**Background**
Research labs and service integrators want a robot that fetches, sorts and hands over objects in rooms built for people. They need a mobile dual-arm robot: a wheeled base with a vertical column, a torso that moves up and down on it, two seven-axis arms with grippers, and a pan-tilt camera head. It works indoors on dry, hard floors.

**Goals**
- Each arm carries 5 kg at its tool flange, gripper included, and reaches at least 550 mm from shoulder to flange.
- Each gripper holds a 1 kg object with the hand level and moving, and opens to at least 80 mm.
- Fingertips reach from 100 mm to 2,000 mm above the floor.
- The torso travels at least 800 mm, at 120 mm/s or more.
- The head turns 70° to each side and tilts 50° up and down.
- The base drives at 1.2 m/s. With the arms folded it climbs 5° slopes and, from rest, 10 mm sills.
- It runs for 4 h at a mean draw of 240 W.

**Constraints**
- 100 robots a year, at a build cost of at most 35,000 euros each.
- With the torso down and the arms folded, it passes a doorway 800 mm wide and 2,000 mm high.
- Base footprint within 500 × 720 mm; mass up to 175 kg.
- It stands safely on a level floor with both arms stretched forward at rated load.
- The customers' charging docks supply 48 V.
- Emergency stop to IEC 60204-1, category 1. Wheels, arms and torso hold without power, and staff can free the wheels and torso afterwards.
- Existing tools must fit the tool flange: 36 mm pilot bore, six M4 on a 49 mm circle, and a 4 mm pin on the same circle.

# The design

**What the loads ask for**

1. **The stretched arm sets the joints.** I make the arm 256 + 210 + 144 = 610 mm from shoulder to flange.
   - Shoulder bend: 5 kg × 9.81 × 0.61 m = 30 N m, plus about 12 N m for roughly 4 kg of arm at 0.3 m. That is 42 N m, so I rate the joint at 60.
   - Elbow: 5 × 9.81 × 0.354 = 17 N m plus about 3, so 30.
   - Wrist: 5 × 9.81 × 0.144 = 7 N m plus about 0.5, so 10.

**Getting from floor to shelf**

2. **A fixed column with a sliding chest.** A telescopic column would be shorter when down, but the doorway doesn't ask for it: the fixed column ends at 1,728 mm with its camera cap. A telescope would also put a second sliding joint under the chest at full height. The chest's lower edge runs from 480 to 1,380 mm, a travel of 900 mm.

3. **Two narrow slots, each in front of a rail.** The rails stand 150 mm apart. A 10 mm blade in front of each carries the chest through a 17 mm slot, so the load path is straight. A single central blade would have to take all twisting by itself. With both arms forward and loaded, the moment on the carriage is about 130 N m. Over blocks 140 mm apart on two rails, that is 130 / 0.14 / 2 = 460 N a block, which is little for size 20 rails.

4. **An extruded spine.** Two boxes joined by a back wall, in 6063-T6, give about 3.3 × 10⁶ mm⁴. The same moment at 1.25 m height bends it 130,000 × 1,250² / (2 × 69,000 × 3.3 × 10⁶) = 0.45 mm. The seats of rails and rack are milled in one set-up, so they are parallel.

5. **The lift uses a shoulder joint's drive.** A ball screw of 10 mm lead would turn at 900 rpm and need its own motor, brake and end bearings. A 48-tooth, module 2 pinion moves 302 mm a turn, so the shoulder drive's 30 rpm gives 150 mm/s. Chest, arms and loads weigh about 350 N: 350 × 0.048 = 17 N m of 60. The cost aim decides this, because one more drive type would be bought and stocked for 100 lifts a year.

**Shoulders that fit a doorway**

6. **First arm axes point out and up at 45°.** With horizontal axes from the same seats, the folded elbows would span about 725 mm and leave 38 mm a side. At 45° they span about 630 mm. Back plate (10 mm), two arm seats (12 mm) and a front tie make the chest's frame; its shells carry no load.

**Fifteen joints from three cartridges**

7. **Frameless motor, strain-wave gear, crossed-roller bearing and spring-applied brake in one cartridge.** Diameters are 70, 60 and 50 mm. Motors of 0.8, 0.5 and 0.18 N m through 100:1, 80:1 and 80:1 leave 60, 30 and 10 N m after losses. Each cartridge slides into its link up to a shoulder. Two round keys carry the torque: at the 120 N m peak, 120 / 0.070 = 1,710 N on 2.5 × 8 mm is 86 MPa. The radial screws only hold the cartridge home.

8. **Links are sand-cast in A356.** At 200 of each kind a year, a die-casting tool isn't worth its price, and milling can't reach the hollow inside. One core leaves a nominal 4 mm wall, thicker where flanks slant. Seats are bored afterwards.

9. **Leads run through the joints.** The 3.2 mm bus lead and 1.8 mm camera lead need 5 mm side by side; the smallest cable tube has a 6.5 mm bore. Spare turns take up twist. The last joint turns a full circle each way, so it has a slip ring.

**Hands**

10. **One gearmotor and an M5 screw drive both fingers.** The thread's 3° lead angle holds the grip without power. At 0.1 N m and 30% efficiency the nut pulls 235 N. Two bell cranks turn that into about 39 N a jaw when closed. At a friction of 0.5 the two pads hold 39 N, against 10 N for 1 kg. Outer links keep the pads parallel up to 90 mm. Cranks, links and fingers are milled 7075-T6.

**Standing still with 10 kg held out in front**

11. **Weight low and to the rear.** Loads and moving arms pull about 91 N m about the front castors. The chassis is a 25 mm steel plate of about 33 kg; with the 9.5 kg battery behind the axle it gives back 108 N m. A light frame would need separate ballast.

12. **Four castors, and two drive wheels on sprung swing arms.** Rigid drive wheels would lose grip wherever the castors stand high. Each spring gives 5.2 N/mm × 32 mm = 166 N; through levers of 148 and 100 mm, plus the wheel's weight, that is about 280 N at the floor. A 5° slope needs 157 × 9.81 × sin 5° = 134 N; grip at a friction of 0.4 is 224 N. That takes 5.7 N m a wheel, of 10. The springs have a price: they take 560 × 0.209 = 117 N m off the castors' hold against tipping.

**Power that stops without blinding the robot**

13. **Separate supplies.** A 48 V, 20 Ah battery feeds the wheels, 24 V the arms and lift, and 12 V the computer. A stop ramps the drives down, then opens contactors. Brakes close while the computer stays on. A standby battery and two hold-to-run buttons release the wheels or the lift. Two energy chains carry 6 mm cables up the column at 7.5 diameters.

**Making**
- Four large shells (chest front and back, hood skirt and top) are moulded ABS with drafted faces. Their moulds must be paid off over several years.
- Smaller and mirrored shells are sintered PA12, which needs no tools.
- Skirts, column covers and brackets are laser-cut, and bent where needed. The column covers are 1.5 mm aluminium, since they carry no load.
- Joint flanges, motor housings and shafts are turned; bearing seats on the shafts are ground.
- Bought: strain-wave gears, motors, brakes, bearings, rails, hub motors, castors, servos, cameras, sensors, computer, converters, safety parts.

**Assembly and service**
1. Build and test each cartridge on the bench.
2. Build the arms outward from the base, plugging in each joint before it slides home.
3. Build the base: chassis, running gear, electronics, deck, battery, rear skirt.
4. Fit rails, rack and carriage to the spine; stand it on the deck; add covers, control panel and hood.
5. Screw the chest frame with its arms to the blades, close the shells and fit the head.
6. For service, the rear skirt unplugs as it slides off and opens the way to the battery and its strap. A cover in the column's back opens the way to the pinion for greasing.

**Check against the brief**
- 5 kg at the flange: met on static torque at every joint. Peak torque is available only at low speed, because the supply limits it.
- Reach: met, 610 mm.
- 1 kg in the gripper: to be tested. Held still, the wrist needs about 4.7 of 10 N m; I expect 1.4 kg when moving. The 5 kg rating does not hold at the fingertips.
- Opening: met, 90 mm.
- Fingertip height: met, from floor level beside the base to about 2,460 mm.
- Torso: met, 900 mm at 150 mm/s.
- Head: 80° and 60° are met singly, but missed together. Beyond 25° down or 55° up, the pan is narrowed to clear the shoulders. A taller neck must clear them; its height has to be worked out.
- Speed: met, 1.5 m/s. Slope: met by calculation.
- Sill: to be tested. I expect 16 mm with arms folded, but only 7 mm with them out and loaded. Both need a friction above 0.6; at the slope's 0.4, even folded arms would not allow 10 mm. The drive wheels need a softer tread, proved above 0.6 on dry floors.
- Running time: to be tested. 960 Wh / 240 W = 4.0 h, but only if a new battery is drained completely, so there is no reserve. It takes a 25 Ah battery, which aged to 80% still gives 1,200 Wh × 0.8 / 240 W = 4.0 h. Its bay is full, so unless denser cells fit the present case, the deck must rise by a quarter of the case's 108 mm, which is 27 mm.
- Doorway: met, about 630 × 1,728 mm. Footprint: met, 446 × 641 mm, or 711 mm long with the front castors moved. Mass: 157 kg, to be checked again. 70 mm more of chassis and deck add 6 kg and a quarter more battery 2.4 kg, which leaves under 10 kg for charger, lift springs and the other changes.
- Stability: to be tested. I expect only 36 N m to spare before the rear castors lift, so slopes are for folded arms. The front castors must go 70 mm forward (base 711 mm long), which adds (157 × 9.81 − 560) × 0.07 = 69 N m.
- 48 V docks: missed. There is no charger on board, so the dock itself must give the charging voltage of a 48 V battery. That is 55 V or more, so a step-up charger must go on board.
- Tool flange: met for tools with a ring-shaped spigot, which must be longer than 4 mm if the camera's bracket stays on. The 16 mm slip ring ends flush in the middle of the bore, so a solid spigot won't enter. The flange must grow by such a spigot's length; each 10 mm costs the wrist 0.5 N m.
- Stop and release: circuit provided, to be tested. Whoever releases the lift must hold about 250 N by hand, plus whatever the arms carry. Constant-force springs must carry 300 N of the chest, which leaves 50 N either way, plus the gear's drag. That drag, and room for the springs above the lift's upper stop, must still be checked.
- Cost: not costed, so the limit of 35,000 euros isn't shown to be kept. Bought parts, made parts, assembly and each robot's share of the moulds must be priced and summed before release. Shared cartridges, sand castings and printed covers serve it.
- Volume: the processes suit 100 a year.
- Known weakness: the column's slots keep an 11 mm gap that admits a finger. The lift can push 1,250 N steadily and 2,500 N at its peak, and only its current limit keeps it lower. A band moving with each blade must close its slot, and a contact edge under the chest must stop the lift.

**Open points**
- The model that follows has none of these changes yet.
- Safety holds up its release: front castors, lift springs, slot bands, contact edge.
- So do charger, battery, tread, tool flange, neck and the costing.

design.py (build123d, millimetres) builds the pieces and their assembly, and ends with product, the parts list, where each made piece names the folder of its shop programs. Part 1 of 6:

FILE: design.py
"""Dual-arm lift robot: wheeled base, column, sliding chest, two seven-axis arms with grippers, pan-tilt head."""

import functools
import math
from collections import defaultdict
from dataclasses import dataclass

from build123d import *


# ---------------------------------------------------------------- pose
CHEST_Z = 1030  # the chest's lower edge above the floor
ARM_POSE = {"left": (-74, -77, 0, -69, -26, -16, -15), "right": (-122, 2, 31, -93, -20, -89, -98)}
GRIP_POSE = {"left": -7, "right": 11}  # swing of the finger links, outward
HEAD_TILT = 32
SIDES = {"left": 1, "right": -1}

# ---------------------------------------------------------------- threads and fits
PITCH = {2: 0.4, 2.5: 0.45, 3: 0.5, 4: 0.7, 5: 0.8, 6: 1, 8: 1.25, 12: 1.75}
CLEAR = {2: 2.4, 2.5: 2.9, 3: 3.4, 4: 4.5, 5: 5.5, 6: 6.6, 8: 9}  # ISO 273
HEAD = {2: 3.8, 2.5: 4.5, 3: 5.5, 4: 7, 5: 8.5, 6: 10, 8: 13}  # ISO 4762
COUNTERBORE = {2: 4.4, 2.5: 5, 3: 6.2, 4: 7.5, 5: 9.5, 6: 11, 8: 14}
SUNK_HEAD = {2.5: 4.7, 3: 5.5, 4: 8.4, 5: 9.3}  # ISO 14581
TAPPING_PILOT, INSERT_D = 2.3, 4  # for 2.9 screws and M3 heat-set inserts in plastic
CLINCH = {3: (4.2, 6.3, 1.5), 4: (5.4, 7.9, 2)}  # self-clinching nuts: hole, diameter, height
LEAD_IN = 0.4
SLIP = 0.04  # play of a pilot, off the spigot
BOND = 0.06  # play of a bonded seat
PRESS = 0.03  # all that a thin steel hub bears; retaining compound backs each such press join
BEARING_FIT = 0.01  # k5
DOWEL_FIT = 0.02  # a dowel's holes are reamed so much under and over its size


# ---------------------------------------------------------------- joint cartridges
@dataclass(frozen=True)
class Size:
    """One size of joint. Stations (..._z) run from the output face toward the board; ..._y is across a bend joint."""

    name: str
    d: float  # the cartridge, and its H7 seat in the link
    skin: float  # the link round it
    face_y: float
    cap_y: float
    end_y: float
    cap_d: float
    band_w: float
    count: int  # screws in each ring
    radial_m: float
    radial_length: float
    flange_t: float
    ear_m: float
    ear_pcd: float
    web_t: float
    ring_length: float
    ring_m: float
    ring_pcd: float
    ring_count: int
    spline_d: float
    spline_m: float
    spline_pcd: float
    flex_d: float
    plate_t: float
    housing_d: float
    stator_d: float
    stator_length: float
    rotor_d: float
    shaft_d: float
    bearing: str
    bearing_d: float
    tube_d: float
    brake_length: float
    board_d: float
    phase_d: float  # each of the stator's three wires
    phase_hole: float
    phase_pitch: float
    key_d: float  # round keys, half in the cartridge and half in the link
    key_length: float
    sleeve: float  # the leads' ways through the ear
    ratio: int
    torque: float

    seam_z = property(lambda j: j.flange_t + 1)
    row = property(lambda j: j.flange_t / 2 + 1)  # from the seam to each row of radial screws
    brim_z = property(lambda j: j.seam_z + j.ring_length)
    plate_z = property(lambda j: j.brim_z + BRIM_T)
    housing_z = property(lambda j: j.plate_z + j.plate_t)
    shoulder_z = property(lambda j: j.seam_z + SEAM + COLLAR_T)
    recess_d = property(lambda j: j.d + j.key_d + 0.5)
    seat_z = property(lambda j: j.housing_z + HOUSING_FLANGE + j.ring_m + 1.5)  # the seat is bored past the housing's flange and screw heads
    front_bearing_z = property(lambda j: j.housing_z + SPIGOT - BEARING_W)
    stator_z = property(lambda j: j.housing_z + SPIGOT + STATOR_GAP)
    rear_bearing_z = property(lambda j: j.stator_z + j.stator_length + STATOR_GAP)
    brake_z = property(lambda j: j.rear_bearing_z + BEARING_W + WASHER_T + LIP)
    encoder_z = property(lambda j: j.brake_z + j.brake_length + 0.5)
    board_z = property(lambda j: j.encoder_z + ENCODER_H + 2)
    wave_z = property(lambda j: j.seam_z + 1)
    wave_length = property(lambda j: j.ring_length / 2)
    tube_stock = property(lambda j: j.tube_d + 0.5)
    tube_bore = property(lambda j: j.tube_stock - 2 * TUBE_WALL)
    encoder_d = property(lambda j: j.tube_d + 15)
    hub_d = property(lambda j: j.shaft_d - 0.5)
    tail_d = property(lambda j: j.shaft_d - 1)
    rotor_seat = property(lambda j: j.shaft_d + 2)
    post_pcd = property(lambda j: j.housing_d - 6)
    post_length = property(lambda j: j.board_z - j.brake_z - BRAKE_FLANGE)
    seam_y = property(lambda j: j.face_y - j.seam_z)
    plug_r = property(lambda j: j.board_d / 2 - 9)
    rim_r = property(lambda j: j.board_d / 2 - 4.5)
    pad_r = property(lambda j: j.board_d / 2 - 2.5)
    brake_d = property(lambda j: j.post_pcd - 6)
    phase_r = property(lambda j: (j.brake_d + j.phase_d) / 2 + 0.4)
    pocket_d = property(lambda j: j.cap_d - 7)


LARGE = Size("60", d=70, skin=84, face_y=31, cap_y=51, end_y=-66, cap_d=69, band_w=6, count=6, radial_m=3, radial_length=10,
             flange_t=8, ear_m=5, ear_pcd=44, web_t=5, ring_length=17, ring_m=3, ring_pcd=64, ring_count=12, spline_d=58, spline_m=4, spline_pcd=50,
             flex_d=42, plate_t=3, housing_d=57, stator_d=52, stator_length=24, rotor_d=32, shaft_d=15, bearing="6802", bearing_d=24,
             tube_d=10, brake_length=11, board_d=62, phase_d=2, phase_hole=2.15, phase_pitch=6.4, key_d=5, key_length=8, sleeve=27, ratio=100, torque=60)
MEDIUM = Size("30", d=60, skin=69, face_y=24, cap_y=40, end_y=-58, cap_d=55, band_w=5, count=6, radial_m=2.5, radial_length=8,
              flange_t=7, ear_m=4, ear_pcd=34, web_t=4, ring_length=14, ring_m=3, ring_pcd=54, ring_count=6, spline_d=50, spline_m=3, spline_pcd=43,
              flex_d=36, plate_t=3, housing_d=48, stator_d=44, stator_length=18, rotor_d=30, shaft_d=12, bearing="6801", bearing_d=21,
              tube_d=8, brake_length=7, board_d=54, phase_d=1.7, phase_hole=1.75, phase_pitch=6.4, key_d=4, key_length=6, sleeve=27, ratio=80, torque=30)
SMALL = Size("10", d=50, skin=59, face_y=20, cap_y=34, end_y=-49, cap_d=47, band_w=5, count=4, radial_m=2.5, radial_length=8,
             flange_t=7, ear_m=3, ear_pcd=28, web_t=3.5, ring_length=11, ring_m=2.5, ring_pcd=45, ring_count=4, spline_d=40, spline_m=2.5, spline_pcd=34.5,
             flex_d=29, plate_t=2, housing_d=40, stator_d=36, stator_length=12, rotor_d=24, shaft_d=12, bearing="6801", bearing_d=21,
             tube_d=8, brake_length=7, board_d=44, phase_d=1.3, phase_hole=1.15, phase_pitch=4.6, key_d=4, key_length=6, sleeve=20, ratio=80, torque=10)
BRIM_T, SPIGOT, LIP = 2, 1.5, 1
BEARING_W, WASHER_T, TUBE_WALL = 5, 0.5, 1
END_WINDING, STATOR_GAP = 2, 0.5  # each motor gives its rated torque with 25 kPa in the air gap
HOUSING_FLANGE, BRAKE_FLANGE, ENCODER_H = 3, 1.5, 4
POST_M, POST_STUD, POST_START = 2.5, 5, 0
BOARD_T, BOARD_HOLE = 1.6, 9
PLUG_IN, PLUG_OUT, PHASE_PADS, BRAKE_PLUG = 295, 180, 60, 330  # angles on a driver board
BUS_D, COAX_D = 3.2, 1.8  # the arm's lead (4 x 0.5 mm2 and CAN) and the wrist camera's, side by side in each shaft
GRIP_LIP, GRIP_MOUTH = 0.5, 8  # the slit grommet that holds both in a board's hole
COIL_R, COIL_PITCH, LEAD_CREST = 10.5, 4.2, 3.6  # the lead's spare turn before each joint; its height over a board
COAX_TURNS, COAX_PITCH, COAX_PLUG, COUPLING_LENGTH = 2, 2.1, 3.5, 14  # the camera lead's spare turns in a neck; its straight MMCX plug and jack
MOUTH_GUARD = (6, 14, 2)  # bore, diameter and height of the ring at a roll joint's cable tube
COLLAR_T = 1.5  # the roller ring's collar, which stops on a shoulder in the link
KEY_PLAY, KEY_END = 0.05, 0.5  # round a key in the link's groove, and past its end
SEAM = 0.25  # half the gap at a turning seam
BAND_GROOVE, BAND_T, BAND_GRIP = 0.8, 1.2, 0.2
SEAL_GRIP = 0.3  # how far a lip seal's lip is pressed back
BLANKING_LENGTH = 6  # the screws that close a roll joint's spare flange holes against the reducer's grease
CAP_T, CAP_SKIRT, CAP_BARB = 2, 7.5, 0.5
GASKET_T, GASKET_GAP = 2, 1.4  # foam under a cap, free and fitted

# ---------------------------------------------------------------- arm
ARM_SIZES = (LARGE, LARGE, MEDIUM, MEDIUM, SMALL, SMALL, SMALL)
ARM_RANGES = (178, 130, 178, 135, 178, 128, 360)  # each way; the controller's limits
ARM_SPEEDS = (180, 180, 225, 225, 225, 225, 225)
SEAT_TO_SHOULDER, UPPER_ARM, FOREARM, WRIST = 240.5, 256, 210, 144
SHOULDER_NECK, UPPER_SEAM, FOREARM_SEAM, WRIST_SEAM = 90, 146, 126, 110  # from a bend axis to the roll seam
ROLL_SEAMS = {0: (-SHOULDER_NECK, 0), 2: (UPPER_SEAM, UPPER_ARM), 4: (FOREARM_SEAM, FOREARM), 6: (WRIST_SEAM, WRIST)}  # each seam, and the next axis
SHOULDER_X, SHOULDER_Z, ARM_Y, SHOULDER_SLOPE = 233, 302, -244, 45
LINK_BLEND, CROWN, LINK_WALL, END_WALL = 4, 0.055, 4, 3.5
FLARE_WALLS, LEDGE_WALL = (6, 4.5), 5  # more where a flank slants: at the two rows of an ear link's flare, and over the shoulder link's ledge
FOOT_D, FOOT_T, FOOT_PCD = 107, 10, 95
CONTROLLER_D, CONTROLLER_PCD, CONTROLLER_Z = 76, 69, 30
CONTROLLER_PLUGS = {"supply": (8, 22), "USB": (8, -24), "arm": (-22, 0), "lift": (-7, -24)}
ROUND = 0.7071  # the fullness of an ellipse
# Necks, from the bend axis outward: distance, y from, y to, half width, fullness.
SHOULDER_ROWS = ((10, -56, 8, 36, 1.3), (26, -56, 8, 31, 1.2), (42, -55, 9, 27, 0.9), (55, -50, 17, 27, 0.8), (69, -43, 36, 36, ROUND), (80, -42, 42, 42, ROUND))
ELBOW_ROWS = ((8, -49, 4, 30, 1.3), (22, -49, 4, 27, 1.2), (38, -47, 5, 25, 0.9), (56, -42, 12, 25, 0.8), (74, -36, 28, 30, ROUND), (94, -34.5, 34.5, 34.5, ROUND))
WRIST_ROWS = ((6, -40, 1, 26, 1.3), (18, -40, 1, 23, 1.2), (32, -39, 2, 22, 0.9), (46, -35, 11, 22, 0.8), (60, -31, 25, 27, ROUND), (73, -29.5, 29.5, 29.5, ROUND))
UPPER_ARM_ROWS = ((8, 19, 52, 34, 2), (26, 19, 51, 31, 1.8), (44, 17, 46, 27, 1.1), (57, -5, 40, 26, 0.85), (73, -28, 36, 30, ROUND), (95, -34.5, 34.5, 34.5, ROUND))
FOREARM_ROWS = ((6, 13, 41, 27, 2), (21, 13, 40, 26, 1.8), (36, 12, 36, 23, 1.1), (50, -3, 32, 23, 0.85), (64, -22, 30, 26, ROUND), (82, -29.5, 29.5, 29.5, ROUND))
HAND_ROWS = ((5, 9, 35, 23, 2), (18, 9, 34, 22, 1.8), (31, 7, 31, 21, 1.1), (40, -8, 30, 22, 0.85), (49, -24, 30, 26, ROUND), (63, -29.5, 29.5, 29.5, ROUND))
LEAD_HOLE, LEAD_SLOPE, TOOL_LEAD_Z = 4.5, 25, -15  # the ways through an ear and the tool flange
EAR_BUSH = (7, 16, 3.5)  # bore, diameter and length of the grommet at a cable tube's mouth
TOOL_LEAD_D = 2.5  # the gripper's lead; holes and slit sleeves of its size also pass the camera lead's plug
EAR_WAYS = ((-4.5, BUS_D), (2.5, TOOL_LEAD_D))  # from the ear's middle, and the sleeve's size
# The camera lead's spare turn under a cap, before and after its coupling: along the link, across, over the floor, heading
EAR_TURN, EAR_COUPLING, EAR_RETURN = ((-6, 1.6, 5.6, 180), (-12, 7.6, 5.6, 90), (-6, 13.6, 5.6, 0), (9, -3, 3.2, 270)), (0, -11, 4.2, 160), ((-17, 0, 3.4, 85), (-1, 16, 3.2, 0))
SHORT_SLEEVE, SLEEVE_WALLS, SLEEVE_OUT = 11, 2, 2  # rubber sleeves line the leads' holes

# ---------------------------------------------------------------- hand (z from the tool flange)
TOOL_PCD, TOOL_PILOT = 49, 36
TOOL_PIN, TOOL_PIN_DEPTH = 4, 6  # clocks camera and gripper
SLIP_RING, SLIP_FLANGE, SLIP_ROTOR, SLIP_SOCKET = (16, 26), (34, 2), (10, 20), (7, 2)  # diameter and length of each
STEM_D, STEM_WALL, STEM_LAP, HOLDER_DROP = 6, 0.4, 2, 1.4  # the tube that holds its rotor; its end in the holder under A7's board
FUSE_D, FUSE_LENGTH, FUSE_AT = 4, 8, (-14, -6, 8)  # the gripper's fuse, over A7's board
FUSE_CORE_D, FUSE_CORE_LANE = 0.8, (-2, -0.8)  # the core that it lies in, and that core's place in the stem
BRACKET_T, ADAPTER_D, GRIPPER_Z = 4, 58, 22
GRIPPER_W, GRIPPER_T, GRIPPER_FLARE, GRIPPER_NOSE = 44, 28, 74, 125
CRANK_PIVOT, LINK_OFFSET = (28, 109), (10, -1.5)
LINK_LENGTH, LINK_W, LINK_T, PIN_D, PIN_PLAY = 42, 6.4, 10, 3, 0.05
PIN_SEAT = 2.98  # an undersize reamer's hole grips a dowel pin
CRANK_ARM, CRANK_ANGLE = 18, -107
FINGER_LENGTH, FINGER_W, FINGER_FACE, PAD_T, PAD_LENGTH = 28, 18, 3.5, 1.5, 21
GRIP_STROKE = 90
NUT_W, NUT_T, NUT_H, NUT_SLOT, SCREW_M = 37, 20, 10, 8, 5
GRIP_MOTOR, GRIP_MOTOR_Z = (20, 20, 42), 34
WIRE_ROOM, WIRE_ROOM_Z = 10.5, (44, 72)  # depth and ends of the room for the motor's wires and plug, in the cover
MOTOR_HEADER, MOTOR_PLUG, HEADER_Z, PLUG_DEPTH = (5, 8, 6), (3, 6, 6), 64, 4  # the motor's keyed header and its plug
GRIPPER_SCREWS = ((-17, 36), (17, 36), (-17, 78), (17, 78))
GRIPPER_FOOT_SCREWS = ((-9, -7), (9, -7), (-9, 7), (9, 7))
OIL_HOLES = ((-10, 116), (10, 116))  # in the body's face, over the nut's slots
PLUG_Y, PLUG_Z, PLUG_M, PLUG_PITCH, SOCKET_COLLAR, SOCKET_THREAD = -6, 52, 5, 0.5, 1.5, 4  # M5 sensor connector, IEC 61076-2-105
WRIST_CAMERA, WRIST_CAMERA_Y, WRIST_CAMERA_Z = (84, 24, 40), 82, -25
PLUG_ROOM, CAMERA_FLOOR = 36, 15  # width of the room for its plug, and the floor that it lies in
CAMERA_LID_T, CAMERA_RECESS, CAMERA_VENT_Z = 2, (60, 10, 0.6), -6  # the lid on its back; the recess round its vents
CAMERA_SCREWS = 45  # two M3 at the back of each depth camera
CAMERA_LUG_Y = 65.5
CAMERA_LUG = ((-9, CAMERA_LUG_Y), (9, CAMERA_LUG_Y))

# ---------------------------------------------------------------- chest (origin under the arms' plane, at its lower edge)
SHELL_WALL, CHEST_SAG, FLOOR_T = 2.5, 9, 3
DRAFT = 0.6  # degrees, on moulded faces
DRAFT_SLOPE = math.tan(math.radians(DRAFT))
# Height, y from, y to, half width, fullness in front and behind.
CHEST_ROWS = ((-8, -73, 76, 128, 1.2, 1.8), (40, -76, 76, 127, 1.2, 1.8), (90, -77, 76, 138, 1.2, 1.8), (145, -76, 76, 164, 1.15, 1.7), (193, -73, 76, 205, 1.05, 1.4),
              (231, -66, 75, 230, 1.05, 1.2), (258, -52, 71, 192, 1.05, 1.1), (270, -35, 52, 144, 1, 1.1), (277, -4, 4, 84, 1, 1))
SHOULDER_FACE, SHOULDER_HOLE, RING_D, RING_T = 96, 95, 105, 4  # the face lies so far below the shoulder's centre
GRILLE_Z, GRILLE_RINGS = 47, ((10, 2.2), (13.3, 2.5), (16.7, 2.8), (20.2, 3))
BREAST_PANEL, PANEL_DEPTH = ((116, 252), (76, 190), (40, 112), (25, GRILLE_Z)), 0.7
BREAST_RIBS, CREASE_W = ((68, 260), (33, 173), (9, 74)), 6  # two raised facets in it, and the crease between them
CHEST_SLIT = (92, 226)
SHELL_SCREWS = ((117, 45), (142, 125))
BACK_SCREWS = ((50, 95), (50, 205))
BACK_PLATE_Y, BACK_PLATE_T, BACK_PLATE_W, BACK_PLATE_Z = 54, 10, 176, (14, 247)
SEAT_SIZE, SEAT_T, SEAT_SCREWS, SEAT_SINK = 108, 12, (-44, 0, 44), 2
SEAT_LUG = (98, 90, 108)  # the back plate reaches so far out between these heights, round each seat's outer screw
DOWEL, DOWEL_LENGTH, DOWEL_OUT = 5, 16, 6  # two at each face from the carriage to an arm's foot
DOWEL_SLOT = (6, 5.05)  # the second of each two lies in a slot, which takes up the error in their pitch
SEAT_DOWELS, BLADE_DOWELS = (-33, 33), (58, 190)
TIE_T, NECK_PLATE_T, NECK_LEAD_Y = 4, 4, 38
NECK_PLATE_SCREWS, FLOOR_SCREWS = ((-20, 59), (20, 59)), ((-40, 59), (40, 59))
BLADE_T, BLADE_Z, BLADE_SCREWS, CARRIAGE_SCREWS = 10, (34, 223), (44, 72, 214), (42, 136, 214)  # 25 stay free to the slots' ends
LOOP_D, LOOP_Z, LIFT_LEAD_Z = 6, 27.5, 14.5  # two cables from each chain, one over the other, and the lift's own leads enter under the blades
LOOP_Y, CLIP = (-56, -146), (9, 4.5)  # an energy chain's two strands, which bend its cables at 7.5 diameters; a cable from its clip's screw
CHAIN, CHAIN_ROOM, CHAIN_GAP = (12, 16), (8, 13.5), 1  # its links' height and width, outside and inside; their gap to the spine
CHAIN_END, CHAIN_SCREWS = (10, 20, 13), ((11, -5), (11, 5))  # the lug of its end bracket
CHAIN_Z, CHAIN_DROP, CHAIN_ARM_T, CHAIN_ARM_SCREWS = 820, -56, 3, (35, 66)  # its ends, on the spine and under the carriage

# ---------------------------------------------------------------- head (origin on the tilt axis; z forward, y up)
NECK_Y, TILT_Z, NECK_D, NECK_HOLE = -14, 302, 54, (-43, 18, 30.5, 1, 0.9, 0)
PAN_RANGE, TILT_RANGE = 80, 60  # beyond 25 down or 55 up, the controller narrows the pan to clear the shoulders
SERVO, SERVO_SHAFT, HORN_D, HORN_T, HORN_PCD = (21.4, 40, 42.1), 10, 20, 4.5, 14  # 40 x 51.1 x 21.4 over both horns
SERVO_SCREWS = ((-6, 24), (6, 24))
HEAD_ROWS = ((-44, 24, 60, 26, 1, 0.8), (-36, 16, 74, 44, 1.6, 0.8), (-15, 12, 87, 61, 2.2, 0.8), (15, 12, 94, 71, 2.2, 0.8),
             (45, 12, 89, 74, 2.2, 0.9), (72, 12, 70, 74, 1.8, 1.7), (81, 13, 64, 73, 1.8, 1.9), (88, 17, 58, 68, 1.8, 1.9))
FACE_SPLIT, EYE_Y, EYE_RIM, HEAD_CAMERA = 74, 35, 0.8, (90, 25, 25)
YOKE_T, YOKE_TOP, YOKE_W, HEAD_LEAD_Z = 2, 19, 24, -28
USB_WAY = (14, 9)  # passes a USB-C plug's body, 12.4 x 6.5
YOKE_SCREWS, CHIN_SCREWS = ((-15, 0), (15, 0)), ((-20, 67), (20, 67))

# ---------------------------------------------------------------- column
COLUMN_W, COLUMN_FRONT, COLUMN_BACK, COLUMN_TOP, COLUMN_R = 218, -166, -10, 1678, 19
COVER_T, COVER_SEAM = 1.5, -48
SLOT_X, SLOT_W, SLOT_Z, STRIP_T = 75, 17, (424, 1630), 1
STIFFENER, STIFFENER_Z = (30, 15, 2), (364, 1660)  # a tube bonded behind the strip between the slots
COVER_PAD, COVER_PAD_Z = (24, 40, 20), (900, 1200, 1500)
SERVICE_WINDOW, SERVICE_COVER, SERVICE_AT = (56, 120), (84, 148), (6, 886)  # the pinion is driven here to be greased
TONGUE_Z, TONGUE_R, TONGUE_LINE = 378, 44, 0.3  # the seam that ends the strip between the slots is engraved
COLUMN_CAP, COLUMN_CAP_R, LENS_Z = (178, 64, 50), 36, 23
LENS_DISH = ((92, 36, 0), (76, 20, 1))  # the shallow dish round the front lens: width, height and depth of its rim and its floor
FOOT_PLATE_T, TOP_PLATE_T = 15, 10
COVER_SCREWS = (-135, -75, -38)
SPINE_BACK, SPINE_FRONT, SPINE_X, SPINE_WALL, SPINE_PAD = -15, -100, (62, 88), 3.5, 7
SPINE_PORTS = ((75, -27), (75, -83))
RAIL_Z, RAIL_LENGTH, RAIL_PITCH, RAIL_W, RAIL_H = 468, 1180, 60, 20, 17.5  # profile rail, size 20; the blocks stay on it with a buffer crushed flat
RAIL_SHOULDER, RACK_PAD = 3, (18, 1)  # the seats of rails and rack are milled in one set-up
BLOCK, BLOCK_HOLES, BLOCK_H, BLOCK_SPAN = (44, 77), (32, 36), 30, 140  # its block
CARRIAGE, CARRIAGE_T, LIFT_X, LIFT_Z = (202, 218), 12, -5, 136
LIFT_RANGE = (480 - CHEST_Z, 1380 - CHEST_Z)
MODULE, PINION_TEETH, PINION_W, BACKLASH = 2, 48, 16, 0.15
RACK_SIZE, RACK_LENGTH, RACK_Z, RACK_SCREWS = 20, 1000, 566, 6
RACK_PLAY = 0.6  # each way round its screws, to set the mesh
SLEEVE_FLANGE, SLEEVE_PCD = 106, 95
BUFFER_D, BUFFER_H, BUFFER_Y, STOP_BLOCK = 25, 20, -63, (40, 30)
CAMERA_BOARD, CAMERA_BOARD_HOLES = 38, 34

# ---------------------------------------------------------------- base and hood
BASE_W, BASE_L, BASE_R, BASE_FLOOR = 400, 612, 50, 32
SKIRT_T, SKIRT_SPLIT, SHELF_Z = 2, -20, 192
DECK_Z, DECK_T, PLINTH_T = 242, 6, 16
HATCH, HATCH_Y = 150, 135
FAN, FAN_T, FAN_HOLES, DECK_LEADS = 60, 15, 50, (96, 62)
CHASSIS_W, CHASSIS_Y, CHASSIS_Z, CHASSIS_T = 344, (-262, 290), 105, 25  # its weight keeps the robot upright
POSTS, POST_D = ((75, -146), (45, -44)), 20  # under the column's foot
WALL_X, WALL_T, WALL_Y, WALL_SCREWS = 141, 20, (128, 286), (142, 275)  # beside the battery
SHELF_POSTS = ((162, -110), (80, -248))
WHEEL_D, WHEEL_W, WHEEL_X = 170, 38, 154
ARCH_W, ARCH_R, ARCH_Z = 446, 95, 95
ARCH_SCREWS = ((82, 50), (70, 138), (0, 177))
CASTER_D, CASTER_AT, CASTER_TRAIL, CASTER_HOLES = 75, (250, 460), 21, 44
# The base stands on four castors. Each drive wheel trails on a swing arm, which a spring presses down with 280 N at the floor;
# the wheel's own forward pull presses it harder, and lightens the front castors at a sill.
SWING_X, SWING_T, SWING_PIVOT, SWING_STOP, SWING_PLAY = 116, 25, (-100, 62), 40, 5
SWING_PIN, PIVOT_FOOT, PIVOT_FOOT_T = 16, 26, 12  # the shoulder screws; from each to a screw of their block
BUSH_D, BUSH_LENGTH = 18, 10  # a wrapped bush, ISO 3547, in each end of a swing arm's H7 eye
SWING_NOSE, SWING_EYE, SWING_TAIL = 26, 21, 14  # round the axle; round the pivot; its depth under the spring
SPRING_D, SPRING_WIRE, SPRING_COILS, SPRING_FREE, SPRING_FITTED, SPRING_Y = 25, 2.8, 11, 98, 66, 48  # 5.2 N/mm
SPRING_GUIDE, SPRING_PLATE, SPRING_PLATE_SCREWS = (18.5, 7), (46, 36, 6), ((-23, -10), (-23, 10))  # the screws from the spring's axis
HUB_FLANGE, HUB_PCD, HUB_PILOT, WHEEL_LEAD = 48, 36, 16, (68, -70)  # the hub motor's flange, and its lead's hole
BATTERY, BATTERY_Y, STRAP_Z, STRAP_T = (260, 180, 108), 168, 165, 2
BATTERY_PLUG, BATTERY_PLUG_DROP, SKIRT_SOCKET_Z = (56, 16, 8), 24, 205  # battery and rear skirt plug themselves in as they slide home
LIDAR_Y, EYE_Z = -268, 135
DOCK, DOCK_Z = (132, 62), 82
SONAR, SONAR_AT, SPEAKER_AT = (42, 108), (184, 134), (236, 156)
EDGE_H, EDGE_T, EDGE_END = 16, 12, -245
SWITCH_Z, PANEL_HOLE = 212, 22.3  # 22 mm panel switches, IEC 60947-5-1
HOOD_SEAM, HOOD_WALL = 428, 2.5
# Height, y from, y to, half width, corner radius.
HOOD_ROWS = ((264, -150, 226, 168, 24), (276, -150, 213, 152, 24), (300, -150, 203, 141, 22), (340, -150, 195, 136, 19), (HOOD_SEAM, -150, 182, 130, 14))
HOOD_TOP, HOOD_TOP_HALF, HOOD_BACK = 710, 117, ((174, 498, 20), (89, 590, 40), (82, 710, 24))  # the back's corners: y, z, radius
HOOD_LIP, HOOD_LIP_T = 16, 3.5
APRON_W, APRON_FRONT, APRON_Z, APRON_FOOT = 192, -190, 350, (108, -178)
HOOD_FEET = ((152, -115), (152, -40), (152, 25), (152, 185))
HOOD_SCREWS, HOOD_SCREW_Z = (-110, -45, 30, 146), 437  # above the seam
VENTS, VENT_Y, VENT_Z = (54, 3.6), 48, (299, 307, 315, 323, 331)
SIDE_SEAM, SEAM_DEPTH = (120, 100), 0.6  # the slanting seam in the lower hood: y at its foot and head
SCOOP_Y, SCOOP_Z = 10, 595  # the shallow scoop behind the upright seam
SEAM_GAP, SEAM_GAP_TOP, SEAM_NOTCH = 3, 635, (150, 10)  # that seam is open so far up; the inner corner of the notch at its foot
GUSSET = ((-14, 706), (-14, 712), (-35, 730), (-136, 708), (-136, 706))  # on each cheek, against the column: y, z
STOP_Y = 34
PANEL_Y, PANEL_W, PANEL_TOP, PANEL_T = 5, 184, 684, 2
PANEL_STAYS, CABLE_WINDOW, GROMMET_HOLE = ((-14, 668), (14, 668)), (560, 690), 32

# Bought boxes: width, length, height
UNITS = {"Computer": (110, 110, 70), "Ethernet switch": (56, 84, 25), "Arm converter": (120, 120, 60), "Logic converter": (52, 96, 32),
         "Contactor": (40, 56, 58), "Fuse block": (76, 64, 34), "USB hub": (72, 30, 20), "WLAN module": (44, 26, 12),
         "Wheel driver": (150, 66, 34), "Base controller": (130, 66, 40), "Voice module": (50, 44, 9), "Terminal block": (36, 60, 30), "Antenna": (30, 12, 44),
         "Chest hub": (44, 100, 22), "Servo adapter": (32, 42, 14), "Height sensor": (20, 44, 25), "Safety controller": (30, 90, 80),
         "Battery socket": (30, 64, 40), "Skirt socket": (20, 28, 9), "Head converter": (22, 30, 14), "Camera link": (20, 60, 11),
         "Charge diodes": (44, 64, 22), "Release battery": (50, 104, 28), "Brake relay": (20, 30, 14)}
EAR, EAR_T = 10, 2
# Heads of the panel parts: diameter, height.
MUSHROOM = ((28, 0), (28, 5), (18, 5), (18, 9), (38, 9), (38, 14), (28, 17))
PUSH_HEAD, SOCKET_HEAD = ((28, 0), (28, 12), (21, 12), (21, 15)), ((28, 0), (28, 4), (17, 4), (17, -6))
FLAT_HEAD = ((25, 0), (25, 1.5), (23, 3), (18, 3), (18, 2.5))
CONTACT_HEAD, SENSOR_HEAD = ((22, 0), (22, 8), (18, 10)), ((16, 0), (16, 3), (12, 3), (12, 2))
# Thread, depth behind the panel, head.
PANEL_PARTS = {"Stop button": (22, 32, MUSHROOM), "Main switch": (22, 30, PUSH_HEAD), "Start button": (22, 20, FLAT_HEAD), "Release button": (22, 20, FLAT_HEAD), "Charging contact": (12, 11, CONTACT_HEAD),
               "Ultrasonic sensor": (12, 11, SENSOR_HEAD), **dict.fromkeys(("Charge socket", "Ethernet port", "HDMI port", "USB port"), (22, 20, SOCKET_HEAD))}


# ================================================================ features
UP, DOWN, FRONT, BACK = (0, 0, 1), (0, 0, -1), (0, -1, 0), (0, 1, 0)
CUT = Mode.SUBTRACT


def at(x, y, z, out=UP):
    """A place on a face, with z pointing out of it."""
    return Location(Plane((x, y, z), z_dir=out))


def polar(radius, angle):
    return radius * math.cos(math.radians(angle)), radius * math.sin(math.radians(angle))


def bolt_circle(pcd, count, z, out=UP, start=0):
    return [at(*polar(pcd / 2, start + k * 360 / count), z, out) for k in range(count)]


def outward(radius, angle, z):
    return at(*polar(radius, angle), z, (*polar(1, angle), 0))


def radial_row(d, count, z):
    """Twice count stations round a rim; the two on x are left to the keys."""
    return [outward(d / 2, k * 180 / count, z) for k in range(2 * count) if k % count]


def on_face(points, z, out=UP):
    return [at(x, y, z, out) for x, y in points]


def corners(across, along, x=0, y=0):
    return [(x + i * across / 2, y + k * along / 2) for i in (-1, 1) for k in (-1, 1)]


def both_sides(points):
    return [(s * x, *rest) for x, *rest in points for s in (1, -1)]


def within(frame, places):
    return [frame * place for place in places]


def sunk(places, depth):
    return [place * Pos(0, 0, -depth) for place in places]


def into(place):
    return place * Rot(180, 0, 0)


def outline(points, plane=Plane.XY, cut=fillet):
    """A sketch through corners (u, v) or (u, v, radius)."""
    with BuildSketch(plane) as sketch:
        with BuildLine():
            Polyline(*[p[:2] for p in points], close=True)
        make_face()
        for u, v, size in (p for p in points if len(p) == 3):
            cut(sketch.vertices().sort_by_distance((u, v, 0))[0], size)
    return sketch.sketch


def symmetric(points):
    """The corners of a right half, and their mirror images."""
    return [*points, *[(-u, *rest) for u, *rest in reversed(points) if u]]


def half_section(profile):
    """The sketch of a turned piece, from corners (diameter, z) or (diameter, z, chamfer)."""
    return outline([(d / 2, *rest) for d, *rest in profile], Plane.XZ, chamfer)


def ring_section(bore, d, z0, z1, edge=0):
    """The sketch of a plain ring, or of a disc if bore is 0."""
    edge = (edge,) if edge else ()
    return half_section([(bore, z0), (d, z0, *edge), (d, z1, *edge), (bore, z1)])


def rounded(width, height, radius=0, plane=Plane.XY, centre=(0, 0)):
    """The sketch of a rectangle; with the full radius, of a slot."""
    with BuildSketch(plane) as sketch, Locations(centre):
        if 2 * radius == min(width, height):
            SlotOverall(max(width, height), 2 * radius, rotation=90 * (height > width))
        elif radius:
            RectangleRounded(width, height, radius)
        else:
            Rectangle(width, height)
    return sketch.sketch


def discs(points, d, plane=Plane.XY):
    with BuildSketch(plane) as sketch, Locations(*points):
        Circle(d / 2)
    return sketch.sketch


def level(z):
    return Plane.XY.offset(z)


def facing(y):
    """The plane at y with axes x and z; it extrudes toward the front."""
    return Plane.XZ.offset(-y)


def beside(x):
    """The plane at x with axes y and z."""
    return Plane.YZ.offset(x)


def bore(places, profile):
    """Cuts a round hole of steps (diameter, depth) at each place."""
    with BuildPart(mode=Mode.PRIVATE) as tool:
        revolve(half_section(list(dict.fromkeys([(0, -profile[0][1]), *[(d, -z) for d, z in profile], (0, -profile[-1][1])]))), Axis.Z)
    add([place * tool.part.solid() for place in places], mode=CUT)


def drilled(places, d, depth):
    bore(places, [(d, 0), (d, depth)])


def tapped(places, m, depth):
    """Blind thread, with the tap drill's run-out and point below it."""
    core, end = m - PITCH[m], depth + 2 * PITCH[m]
    bore(places, [(m, 0), (m, depth), (core, depth), (core, end), (0, end + 0.3 * core)])


def dowel_seats(places, d, depth):
    """Through holes that grip dowels."""
    drilled(places, d - DOWEL_FIT, depth)


def dowel_sockets(places, d, depth):
    """Blind holes that dowels slide into."""
    bore(places, [(d + DOWEL_FIT, 0), (d + DOWEL_FIT, depth), (0, depth + 0.3 * d)])


def slot_plane(pair):
    """At the second of two dowels, with x toward the first."""
    first, second = pair
    return Plane(second.position, x_dir=first.position - second.position, z_dir=Plane(second).z_dir)


def dowel_slot(pair, depth):
    extrude(rounded(*DOWEL_SLOT, DOWEL_SLOT[1] / 2, slot_plane(pair)), -depth, mode=CUT)


def counterbored(places, m, seat, depth):
    bore(places, [(COUNTERBORE[m], 0), (COUNTERBORE[m], seat), (CLEAR[m], seat), (CLEAR[m], depth)])


def countersunk(places, m, depth):
    bore(places, [(SUNK_HEAD[m] + 3, -1.5), (CLEAR[m], (SUNK_HEAD[m] - CLEAR[m]) / 2), (CLEAR[m], depth)])


def oval(z, y0, y1, half, full, full_y1=None, widest=None):
    """A section of four conic arcs; full: ROUND an ellipse, 1.5 nearly square."""
    y = (y0 + y1) / 2 if widest is None else widest
    tips = [(0, y0), (half, y), (0, y1), (-half, y), (0, y0)]
    bends = [(half, y0, full), (half, y1, full_y1 or full), (-half, y1, full_y1 or full), (-half, y0, full)]
    with BuildSketch(level(z)) as sketch:
        with BuildLine():
            for a, b, (u, v, weight) in zip(tips, tips[1:], bends):
                Bezier(a, (u, v), b, weights=[1, weight, 1])
        make_face()
    return sketch.sketch


def sections(rows, count=20, shape=oval):
    """Ovals at even steps, on curves that pass through the rows and never overshoot them."""
    steps = [math.hypot(b[0] - a[0], 0.7 * max(abs(v - u) for u, v in zip(a[1:4], b[1:4]))) for a, b in zip(rows, rows[1:])]
    rates = [[(v - u) / h for u, v in zip(a, b)] for a, b, h in zip(rows, rows[1:], steps)]
    slopes = [rates[0], *([2 * p * q / (p + q) if p * q > 0 else 0 for p, q in zip(a, b)] for a, b in zip(rates, rates[1:])), rates[-1]]
    ovals = []
    for i in range(count):
        s, k = i * sum(steps) / (count - 1), 0
        while k < len(steps) - 1 and s > steps[k]:
            s, k = s - steps[k], k + 1
        t, h = s / steps[k], steps[k]
        ovals.append(shape(*[(1 + 2 * t) * (1 - t) ** 2 * a + t * (1 - t) ** 2 * h * p + t * t * (3 - 2 * t) * b + t * t * (t - 1) * h * q
                            for a, b, p, q in zip(rows[k], rows[k + 1], slopes[k], slopes[k + 1])]))
    return ovals


def strip(path, thickness, radius, plane=Plane.XY):
    """The sketch of a bent strip that lies left of a path with square corners; radius is the inside one."""
    points = [Vector(p) for p in path]
    ways = [(b - a).normalized() for a, b in zip(points, points[1:])]
    left = [Vector(-w.Y, w.X) * thickness for w in ways]
    near, far = [path[0]], [tuple(points[0] + left[0])[:2]]
    for k in range(1, len(ways)):
        turns_left = ways[k - 1].cross(ways[k]).Z > 0
        near.append((*path[k], radius + thickness * turns_left))
        far.append((*tuple(points[k] + left[k - 1] + left[k])[:2], radius + thickness * (not turns_left)))
    return outline([*near, path[-1], tuple(points[-1] + left[-1])[:2], *reversed(far)], plane)


# ================================================================ joint cartridge
def spline_holes(j, z, out):
    return bolt_circle(j.spline_pcd, j.count, z, out, 90 / j.count)


def ear_holes(j, z):
    return bolt_circle(j.ear_pcd, j.count, z, DOWN, 270 / j.count)


def ring_holes(j, z):
    return bolt_circle(j.ring_pcd, j.ring_count, z, UP, 90 / j.count)


def key_row(j, z):
    """Two opposite keys clock a rim in its link as it slides home, and carry the joint's torque (100 MPa at its peak)."""
    return [Rot(0, 0, angle) * Pos(j.d / 2, 0, z) for angle in (0, 180)]


def post_holes(j, z):
    return bolt_circle(j.post_pcd, 3, z, start=POST_START)


def make_output_flange(j):
    d, pilot, top = j.d - SLIP, j.flex_d - SLIP, j.flange_t + 1
    with BuildPart() as flange:
        revolve(half_section([(j.tube_d, 0, LEAD_IN), (d, 0, LEAD_IN), (d, j.flange_t, LEAD_IN), (pilot, j.flange_t), (pilot, top, 0.3), (j.tube_d, top, LEAD_IN)]), Axis.Z)
        counterbored(spline_holes(j, 0, DOWN), j.spline_m, j.spline_m + 0.5, j.flange_t)
        drilled(ear_holes(j, 0), j.ear_m, top)
        tapped(radial_row(d, j.count, j.flange_t / 2), j.radial_m, 2 * j.radial_m + 0.8)
        drilled(key_row(j, j.flange_t), j.key_d + DOWEL_FIT, j.flange_t)
    return flange.part


def make_cable_tube(j):
    """Pressed into the output flange up to its collar; the output encoder's ring is bonded on its tail."""
    d, bore_d, end, collar = j.tube_d + PRESS, j.tube_bore, j.encoder_z + ENCODER_H, j.flange_t + 1
    with BuildPart() as tube:
        revolve(half_section([(bore_d, 0, 0.3), (d, 0, 0.3), (d, collar), (j.tube_stock, collar), (j.tube_stock, end - 1.5), (j.tube_d - BOND, end - 1.5), (j.tube_d - BOND, end, 0.3), (bore_d, end, 0.3)]), Axis.Z)
    return tube.part


def make_bearing_plate(j):
    """Centres in the flexspline and in the motor housing, and holds the front bearing."""
    d, pilot, spigot, top = j.d - 0.4, j.flex_d - 1 - SLIP, j.stator_d - SLIP, j.plate_t + SPIGOT
    seat = top - BEARING_W
    with BuildPart() as plate:
        revolve(half_section([(j.bearing_d - 2, seat - LIP), (pilot, seat - LIP, LEAD_IN), (pilot, 0), (d, 0), (d, j.plate_t), (spigot, j.plate_t),
                              (spigot, top, LEAD_IN), (j.bearing_d, top, LEAD_IN), (j.bearing_d, seat), (j.bearing_d - 2, seat)]), Axis.Z)
        drilled(ring_holes(j, j.plate_t), CLEAR[j.ring_m], j.plate_t)
    return plate.part


def phase_row(j, radius, z):
    """Where the stator's three wires pass, on their way along the brake to the board."""
    return [at(*polar(radius, PHASE_PADS + math.degrees(math.asin(k * j.phase_pitch / radius))), z) for k in (1, 0, -1)]


def make_motor_housing(j):
    d, wall, end = j.d - 0.4, j.rear_bearing_z - j.housing_z, j.brake_z - j.housing_z
    with BuildPart() as housing:
        revolve(half_section([(j.stator_d, 0, LEAD_IN), (d, 0), (d, HOUSING_FLANGE, LEAD_IN), (j.housing_d, HOUSING_FLANGE), (j.housing_d, end, LEAD_IN),
                              (j.bearing_d - 2, end), (j.bearing_d - 2, end - LIP), (j.bearing_d, end - LIP), (j.bearing_d, wall, LEAD_IN),
                              (j.stator_d - 2, wall), (j.stator_d - 2, wall - STATOR_GAP), (j.stator_d, wall - STATOR_GAP)]), Axis.Z)
        drilled(ring_holes(j, HOUSING_FLANGE), CLEAR[j.ring_m], HOUSING_FLANGE)
        tapped(post_holes(j, end), POST_M, POST_STUD - BRAKE_FLANGE + 0.7)
        drilled(phase_row(j, j.phase_r, end), j.phase_d + 0.6, end - wall + STATOR_GAP)
    return housing.part


def rotor_shaft_profile(j, stock=0):
    """From the wave generator's hub over two bearing seats to the brake's hub; stock is left on the seats for grinding."""
    hub, seat, rotor, bore_d = j.hub_d + PRESS + stock, j.shaft_d + BEARING_FIT + stock, j.rotor_seat - BOND, j.tube_d + 1
    front, rear, brake, end = (z - j.wave_z for z in (j.front_bearing_z + BEARING_W, j.rear_bearing_z, j.brake_z + 0.5, j.encoder_z + 2))
    return [(bore_d, 0), (hub, 0, 0.3), (hub, j.wave_length), (seat, j.wave_length), (seat, front), (rotor, front, 0.3),
            (rotor, rear, 0.3), (seat, rear), (seat, brake), (hub, brake), (hub, end - 2), (j.tail_d - BOND, end - 2), (j.tail_d - BOND, end, 0.3), (bore_d, end)]


def make_rotor_shaft(j):
    with BuildPart() as shaft:
        revolve(half_section(rotor_shaft_profile(j)), Axis.Z)
    return shaft.part


def make_driver_board(j):
    with BuildPart() as board:
        revolve(ring_section(BOARD_HOLE, j.board_d, 0, BOARD_T), Axis.Z)
        drilled(post_holes(j, BOARD_T), POST_M + 0.2, BOARD_T)
        drilled(phase_row(j, j.pad_r, BOARD_T), j.phase_hole, BOARD_T)
    return board.part


def make_roller_ring(j):
    """Outer ring of the reducer's crossed-roller bearing, with its collar, its raceway and the seal's recess."""
    d, collar, shoulder = j.d - SLIP, j.recess_d - 1, j.shoulder_z - j.seam_z
    inner, race = j.spline_d + 0.1, j.ring_length - 3.5
    with BuildPart() as ring:
        revolve(half_section([(j.spline_d + 4, 0), (d, 0), (d, SEAM), (collar, SEAM), (collar, shoulder), (d, shoulder), (d, j.ring_length, LEAD_IN), (inner, j.ring_length),
                              (inner, race + 1), (inner + 0.8, race + 0.6), (inner + 0.8, race - 0.6), (inner, race - 1), (inner, 2.5), (j.spline_d + 4, 2.5)]), Axis.Z)
        drilled(ring_holes(j, j.ring_length), j.ring_m, 9)
        drilled(radial_row(j.d, j.count, j.row), j.radial_m, (j.d - j.spline_d) / 2 + 0.5)
        drilled(key_row(j, shoulder + j.key_length), j.key_d + DOWEL_FIT, j.key_length)
    return ring.part


def make_circular_spline(j):
    race = j.ring_length - 2.5
    with BuildPart() as spline:
        revolve(half_section([(j.flex_d, 0, 0.3), (j.spline_d, 0, LEAD_IN), (j.spline_d, race - 1), (j.spline_d + 0.8, race - 0.6), (j.spline_d + 0.8, race + 0.6),
                              (j.spline_d, race + 1), (j.spline_d, j.ring_length), (j.flex_d, j.ring_length)]), Axis.Z)
        drilled(spline_holes(j, 0, DOWN), j.spline_m, 9)
    return spline.part


def make_flexspline(j):
    rim = 1 - j.ring_length
    with BuildPart() as hat:
        revolve(half_section([(j.flex_d - 1, rim), (j.flex_d - 0.1, rim), (j.flex_d - 0.1, 0), (j.d - 0.4, 0), (j.d - 0.4, BRIM_T), (j.flex_d - 1, BRIM_T)]), Axis.Z)
        drilled(ring_holes(j, BRIM_T), CLEAR[j.ring_m], BRIM_T)
    return hat.part


def make_ring(bore_d, d, length, edge=0):
    """A plain ring or pin."""
    with BuildPart() as ring:
        revolve(ring_section(bore_d, d, 0, length, edge), Axis.Z)
    return ring.part


def bearing_race(d):
    return [(d, 0), (d, BEARING_W / 2 - 1), (d + 1, BEARING_W / 2), (d, BEARING_W / 2 + 1), (d, BEARING_W)]


def make_bearing_outer(j):
    with BuildPart() as ring:
        revolve(half_section([*bearing_race(j.shaft_d + 3), (j.bearing_d, BEARING_W, 0.3), (j.bearing_d, 0, 0.3)]), Axis.Z)
    return ring.part


def make_bearing_inner(j):
    with BuildPart() as ring:
        revolve(half_section([*bearing_race(j.shaft_d + 2.9), (j.shaft_d, BEARING_W), (j.shaft_d, 0)]), Axis.Z)
    return ring.part


def make_wave_generator(j):
    with BuildPart() as cam:
        revolve(ring_section(j.hub_d, j.flex_d - 1.1, 0, j.wave_length, LEAD_IN), Axis.Z)
        for z in (0, j.wave_length - 1):
            revolve(ring_section(j.flex_d - 8, j.flex_d - 4, z, z + 1), Axis.Z, mode=CUT)
    return cam.part

def make_stator(j):
    """The lamination stack between its potted end windings."""
    gap, end = j.rotor_d + 0.8, j.stator_length
    with BuildPart() as stator:
        revolve(half_section([(gap + 3, 0), (j.stator_d - BOND, 0, LEAD_IN), (j.stator_d - BOND, end, LEAD_IN), (gap + 3, end),
                              (gap + 3, end - END_WINDING), (gap, end - END_WINDING), (gap, END_WINDING), (gap + 3, END_WINDING)]), Axis.Z)
    return stator.part


def make_brake(j):
    """Coil, springs and armature round the disc's room."""
    d, hub, end = j.brake_d, j.hub_d + 4, j.brake_length
    with BuildPart() as brake:
        revolve(half_section([(hub, 0), (j.housing_d, 0), (j.housing_d, BRAKE_FLANGE), (d, BRAKE_FLANGE), (d, end, LEAD_IN), (hub, end), (hub, 3.1), (d - 2, 3.1), (d - 2, 1.4), (hub, 1.4)]), Axis.Z)
        drilled(post_holes(j, BRAKE_FLANGE), CLEAR[POST_M], BRAKE_FLANGE)
        drilled(phase_row(j, j.phase_r, BRAKE_FLANGE), j.phase_d + 0.6, BRAKE_FLANGE)
    return brake.part


def make_brake_disc(j):
    d, hub, end = j.brake_d - 3, j.hub_d + 3, j.brake_length + 0.5
    with BuildPart() as disc:
        revolve(half_section([(j.hub_d, 0.5), (hub, 0.5), (hub, 1.5), (d, 1.5), (d, 3), (hub, 3), (hub, end), (j.hub_d, end)]), Axis.Z)
    return disc.part


def make_motor_encoder(j):
    with BuildPart() as ring:
        revolve(half_section([(j.tail_d, 0), (j.encoder_d, 0), (j.encoder_d, ENCODER_H), (j.encoder_d - 5, ENCODER_H), (j.encoder_d - 5, 2), (j.tail_d, 2)]), Axis.Z)
    return ring.part


def make_lead_grip():
    """Its waist takes the leads' twist off the plugs, and its flare keeps them off the board's edge."""
    lip, top = BOARD_HOLE + 2 * GRIP_LIP, BOARD_T + GRIP_LIP
    with BuildPart() as grip:
        revolve(half_section([(BUS_D + COAX_D, -GRIP_LIP), (lip, -GRIP_LIP), (lip, 0), (BOARD_HOLE, 0), (BOARD_HOLE, BOARD_T), (lip, BOARD_T), (lip, top),
                              (GRIP_MOUTH, top), (BUS_D + COAX_D, 0)]), Axis.Z)
    return grip.part


def make_mouth_guard():
    """Its flare keeps the leads off the cable tube's edge."""
    bore_d, d, height = MOUTH_GUARD
    with BuildPart() as guard:
        revolve(half_section([(bore_d, 0), (d, 0), (d, height, 0.5), (bore_d, height, 1.2)]), Axis.Z)
    return guard.part


def make_hex_post(m, flats, length, stud):
    with BuildPart() as post:
        with BuildSketch():
            RegularPolygon(flats / 2, 6, major_radius=False, rotation=30)
        extrude(amount=length)
        revolve(ring_section(0, m, -stud, 0), Axis.Z)
        drilled([at(0, 0, length)], m, 3 * m)
    return post.part


# ================================================================ arm links
def bend_seat(j):
    """Where a bend joint's cartridge lies in either of its links."""
    return Location(Plane((0, j.face_y, 0), x_dir=UP, z_dir=FRONT))


def ear_clock(j):
    """An ear's keys lie one screw round from its neck, where the cutter has room."""
    return Rot(0, 0, 360 / j.count)


def roll_seat(j, seam):
    """Where a roll joint's cartridge lies in a link whose seam is at that z."""
    return Location(Plane((0, 0, seam + j.seam_z), x_dir=FRONT, z_dir=DOWN))


def turn_at(seat, sketch, mode=Mode.ADD):
    revolve(seat * sketch, Axis(seat), mode=mode)


def screw_row(j, seat, side):
    """Heads of the radial screws in the fixed ring (side 1) or the output flange (-1)."""
    return within(seat, radial_row(j.skin - 2 * BAND_GROOVE, j.count, j.seam_z + side * j.row))


def cut_band_row(j, seat, side):
    z = j.seam_z + side * j.row
    turn_at(seat, ring_section(j.skin - 2 * BAND_GROOVE, j.skin + 1, z - j.band_w / 2, z + j.band_w / 2), CUT)
    countersunk(screw_row(j, seat, side), j.radial_m, (j.skin - j.d) / 2)


def cut_shoulder(j, seat):
    """The recess that stops the roller ring's collar, the seat's lead-in, and the grooves for the ring's keys."""
    bore([into(seat)], [(j.recess_d, j.seam_z + SEAM), (j.recess_d, j.shoulder_z), (j.d + 1, j.shoulder_z), (j.d, j.shoulder_z + 0.5), (j.d, j.seat_z)])
    drilled(within(seat, key_row(j, j.shoulder_z + j.key_length + KEY_END)), j.key_d + KEY_PLAY, j.key_length + KEY_END)


def cut_cartridge_seat(j, seat):
    cut_shoulder(j, seat)
    cut_band_row(j, seat, 1)


def cut_flange_keyways(j, seat):
    drilled(within(seat, key_row(j, j.seam_z)), j.key_d + KEY_PLAY, j.seam_z)


def cut_flange_socket(j, seat):
    mouth = j.seam_z - SEAM
    bore([seat * at(0, 0, mouth)], [(j.d + 1, 0), (j.d, 0.5), (j.d, mouth)])
    cut_flange_keyways(j, seat)


def neck_rows(rows, end):
    return (*rows, (end, *rows[-1][1:]))


def neck_room(rows, thickness=LINK_WALL):
    """The rows inside a neck's wall."""
    room = []
    for k, (z, y0, y1, half, full) in enumerate(rows):
        a, b = rows[max(k - 1, 0)], rows[min(k + 1, len(rows) - 1)]
        wall = [thickness * math.hypot(1, (b[i] - a[i]) / (b[0] - a[0]) * (k < len(rows) - 1)) for i in (1, 2, 3)]
        room.append((z, y0 + wall[0], y1 - wall[1], half - wall[2], full))
    return room


def downward(rows):
    return [(-z, *rest) for z, *rest in rows]


def barrel_section(d, z0, z1, edge):
    """A barrel with a crowned, closed end."""
    return outline([(0, z0), (d / 2, z0), (d / 2, z1 - 1, edge), (0, z1 - 1 + CROWN * d / 2)], Plane.XZ)


def crotch(part):
    """The edges where a lofted neck meets a turned barrel."""
    lofted = [e for f in part.faces().filter_by(GeomType.BSPLINE) for e in f.edges()]
    turned = [e for f in part.faces() if f.geom_type not in (GeomType.BSPLINE, GeomType.PLANE) for e in f.edges()]
    return [e for e in turned if e in lofted]


@functools.cache
def barrel_link_skin(j, rows, length):
    """The neck is left long, to be faced."""
    with BuildPart() as skin:
        turn_at(bend_seat(j), barrel_section(j.skin, j.seam_z + SEAM, j.face_y - j.end_y, 6))
        loft(sections(downward(neck_rows(rows, length + 3))))
        fillet(crotch(skin.part), LINK_BLEND)
    return skin.part


@functools.cache
def barrel_link_room(j, rows, length):
    """The cored hollow: round the motor and board, and down the neck"""
    shoulder = length - j.seam_z - 4
    end = neck_room(rows, LEDGE_WALL if j is LARGE else LINK_WALL)[-1]
    with BuildPart() as hollow:
        turn_at(bend_seat(j), barrel_section(j.skin - 2 * LINK_WALL, j.seat_z, j.face_y - j.end_y - END_WALL, 2))
        loft(sections(downward([*neck_room(rows)[:-1], (shoulder, *end[1:])]), 14))
        revolve(ring_section(0, j.d - 8, -length, 1 - shoulder), Axis.Z)
    return hollow.part


def barrel_link(j, rows, length):
    """Sits on a roll joint's flange and holds the next bend joint in its barrel."""
    roll = roll_seat(j, -length)
    with BuildPart() as link:
        add(barrel_link_skin(j, rows, length))
        add(barrel_link_room(j, rows, length), mode=CUT)
        revolve(ring_section(0, 2 * j.skin, -length - 5, SEAM - length), Axis.Z, mode=CUT)
        cut_cartridge_seat(j, bend_seat(j))
        cut_flange_socket(j, roll)
        cut_band_row(j, roll, -1)
    return link.part


def ear_top(j):
    """The station of the cap's underside."""
    return j.face_y - j.cap_y + CAP_T


@functools.cache
def ear_link_skin(j, rows, length):
    """Ear and tube are left long, to be faced."""
    mouth, top = j.seam_z - SEAM, ear_top(j)
    high, drop = mouth - top, (j.skin - j.cap_d) / 2 - 2
    radius = (high**2 + drop**2) / (2 * drop)
    flank = [(j.skin / 2 - radius + math.sqrt(radius**2 - (z - mouth) ** 2), z) for z in (top - 8, mouth, mouth + 14)]
    with BuildSketch(Plane.XZ) as ear:
        with BuildLine():
            Polyline(flank[0], (0, flank[0][1]), (0, flank[2][1]), flank[2])
            ThreePointArc(*flank)
        make_face()
    with BuildPart() as skin:
        turn_at(bend_seat(j) * Rot(0, 0, 180), ear.sketch)
        loft(sections(neck_rows(rows, length + 3), 26))
        fillet(crotch(skin.part), LINK_BLEND)
    return skin.part


@functools.cache
def ear_link_room(k, rows, length):
    """The cored hollow behind the roll joint's seat"""
    room = [neck_room(rows, wall)[n] for n, wall in enumerate((*FLARE_WALLS, LINK_WALL), 3)]
    z, _, y1, half, full = room[0]
    with BuildPart() as hollow:
        loft(sections([(z - 6, y1 - 11, y1, half - 5, full), *neck_rows(room, length + k.seam_z - k.seat_z)], 16))
    return hollow.part


def lead_way(j, x):
    """A slanting hole from the ear's pocket into the neck."""
    rise, run = polar(1, LEAD_SLOPE)[::-1]
    return at(x, j.face_y + j.web_t + 3, j.pocket_d / 2, (0, rise, -run))


def ear_link(j, k, rows, length):
    """Screwed by its ear to a bend joint's flange; holds the next roll joint in its tube."""
    seat, top = bend_seat(j), ear_top(j)
    with BuildPart() as link:
        add(ear_link_skin(j, rows, length))
        add(ear_link_room(k, rows, length), mode=CUT)
        turn_at(seat, ring_section(0, j.skin + 3, j.seam_z - SEAM, j.skin), CUT)
        turn_at(seat, ring_section(0, 2 * j.skin, top - 10, top + GASKET_GAP), CUT)
        revolve(ring_section(0, 2 * k.skin, length - SEAM, length + 5), Axis.Z, mode=CUT)
        cut_cartridge_seat(k, roll_seat(k, length))
        cut_flange_socket(j, seat * ear_clock(j))
        turn_at(seat, ring_section(0, j.pocket_d, top, -j.web_t), CUT)
        turn_at(seat, ring_section(0, j.pocket_d + 1.6, top + CAP_SKIRT - 1.5, top + CAP_SKIRT + 0.5), CUT)
        drilled([seat], EAR_BUSH[1], j.web_t)
        drilled(within(seat, ear_holes(j, -j.web_t)), CLEAR[j.ear_m], j.web_t)
        for x, d in EAR_WAYS:
            bore([lead_way(j, x)], [(d + SLEEVE_WALLS, -3), (d + SLEEVE_WALLS, j.d / 2)])
    return link.part


def make_shoulder_link():
    return barrel_link(LARGE, SHOULDER_ROWS, SHOULDER_NECK)


def make_upper_arm_link():
    return ear_link(LARGE, MEDIUM, UPPER_ARM_ROWS, UPPER_SEAM)


def make_elbow_link():
    return barrel_link(MEDIUM, ELBOW_ROWS, UPPER_ARM - UPPER_SEAM)


def make_forearm_link():
    return ear_link(MEDIUM, SMALL, FOREARM_ROWS, FOREARM_SEAM)


def make_wrist_link():
    return barrel_link(SMALL, WRIST_ROWS, FOREARM - FOREARM_SEAM)


def make_hand_link():
    return ear_link(SMALL, SMALL, HAND_ROWS, WRIST_SEAM)


FOOT_DOWELS = bolt_circle(FOOT_PCD, 2, 0, start=30)
FOOT_SOCKETS = [into(place) for place in FOOT_DOWELS]


def make_arm_base():
    """Holds the first joint above and the arm's controller on a ledge below"""
    j, seam = LARGE, SEAT_TO_SHOULDER - SHOULDER_NECK
    top, room, ledge = seam - SEAM, CONTROLLER_D + 2, CONTROLLER_PCD - 7
    with BuildPart() as base:
        revolve(half_section([(room, 0, 0.5), (FOOT_D, 0, 0.5), (FOOT_D, FOOT_T, 1), (j.skin, FOOT_T, 1), (j.skin, top), (j.d, top),
                              (j.d, CONTROLLER_Z + 10), (ledge, CONTROLLER_Z + 10), (ledge, CONTROLLER_Z), (room, CONTROLLER_Z)]), Axis.Z)
        cut_cartridge_seat(j, roll_seat(j, seam))
        drilled(bolt_circle(FOOT_PCD, 6, 0, DOWN), 5, FOOT_T)
        drilled(FOOT_SOCKETS[:1], DOWEL + DOWEL_FIT, FOOT_T)
        dowel_slot(FOOT_SOCKETS, FOOT_T)
        tapped(bolt_circle(CONTROLLER_PCD, 3, CONTROLLER_Z, DOWN), 3, 6)
    return base.part


def make_arm_controller():
    with BuildPart() as board:
        revolve(ring_section(BOARD_HOLE, CONTROLLER_D, 0, BOARD_T), Axis.Z)
        drilled(bolt_circle(CONTROLLER_PCD, 3, BOARD_T), 3.2, BOARD_T)
    return board.part


def make_band(j):
    """Is stretched over a row of screws, and seals them."""
    bore_d = j.skin - 2 * (BAND_GROOVE + BAND_GRIP)
    with BuildPart() as band:
        revolve(ring_section(bore_d, bore_d + 2 * BAND_T, -j.band_w / 2, j.band_w / 2), Axis.Z)
    return band.part
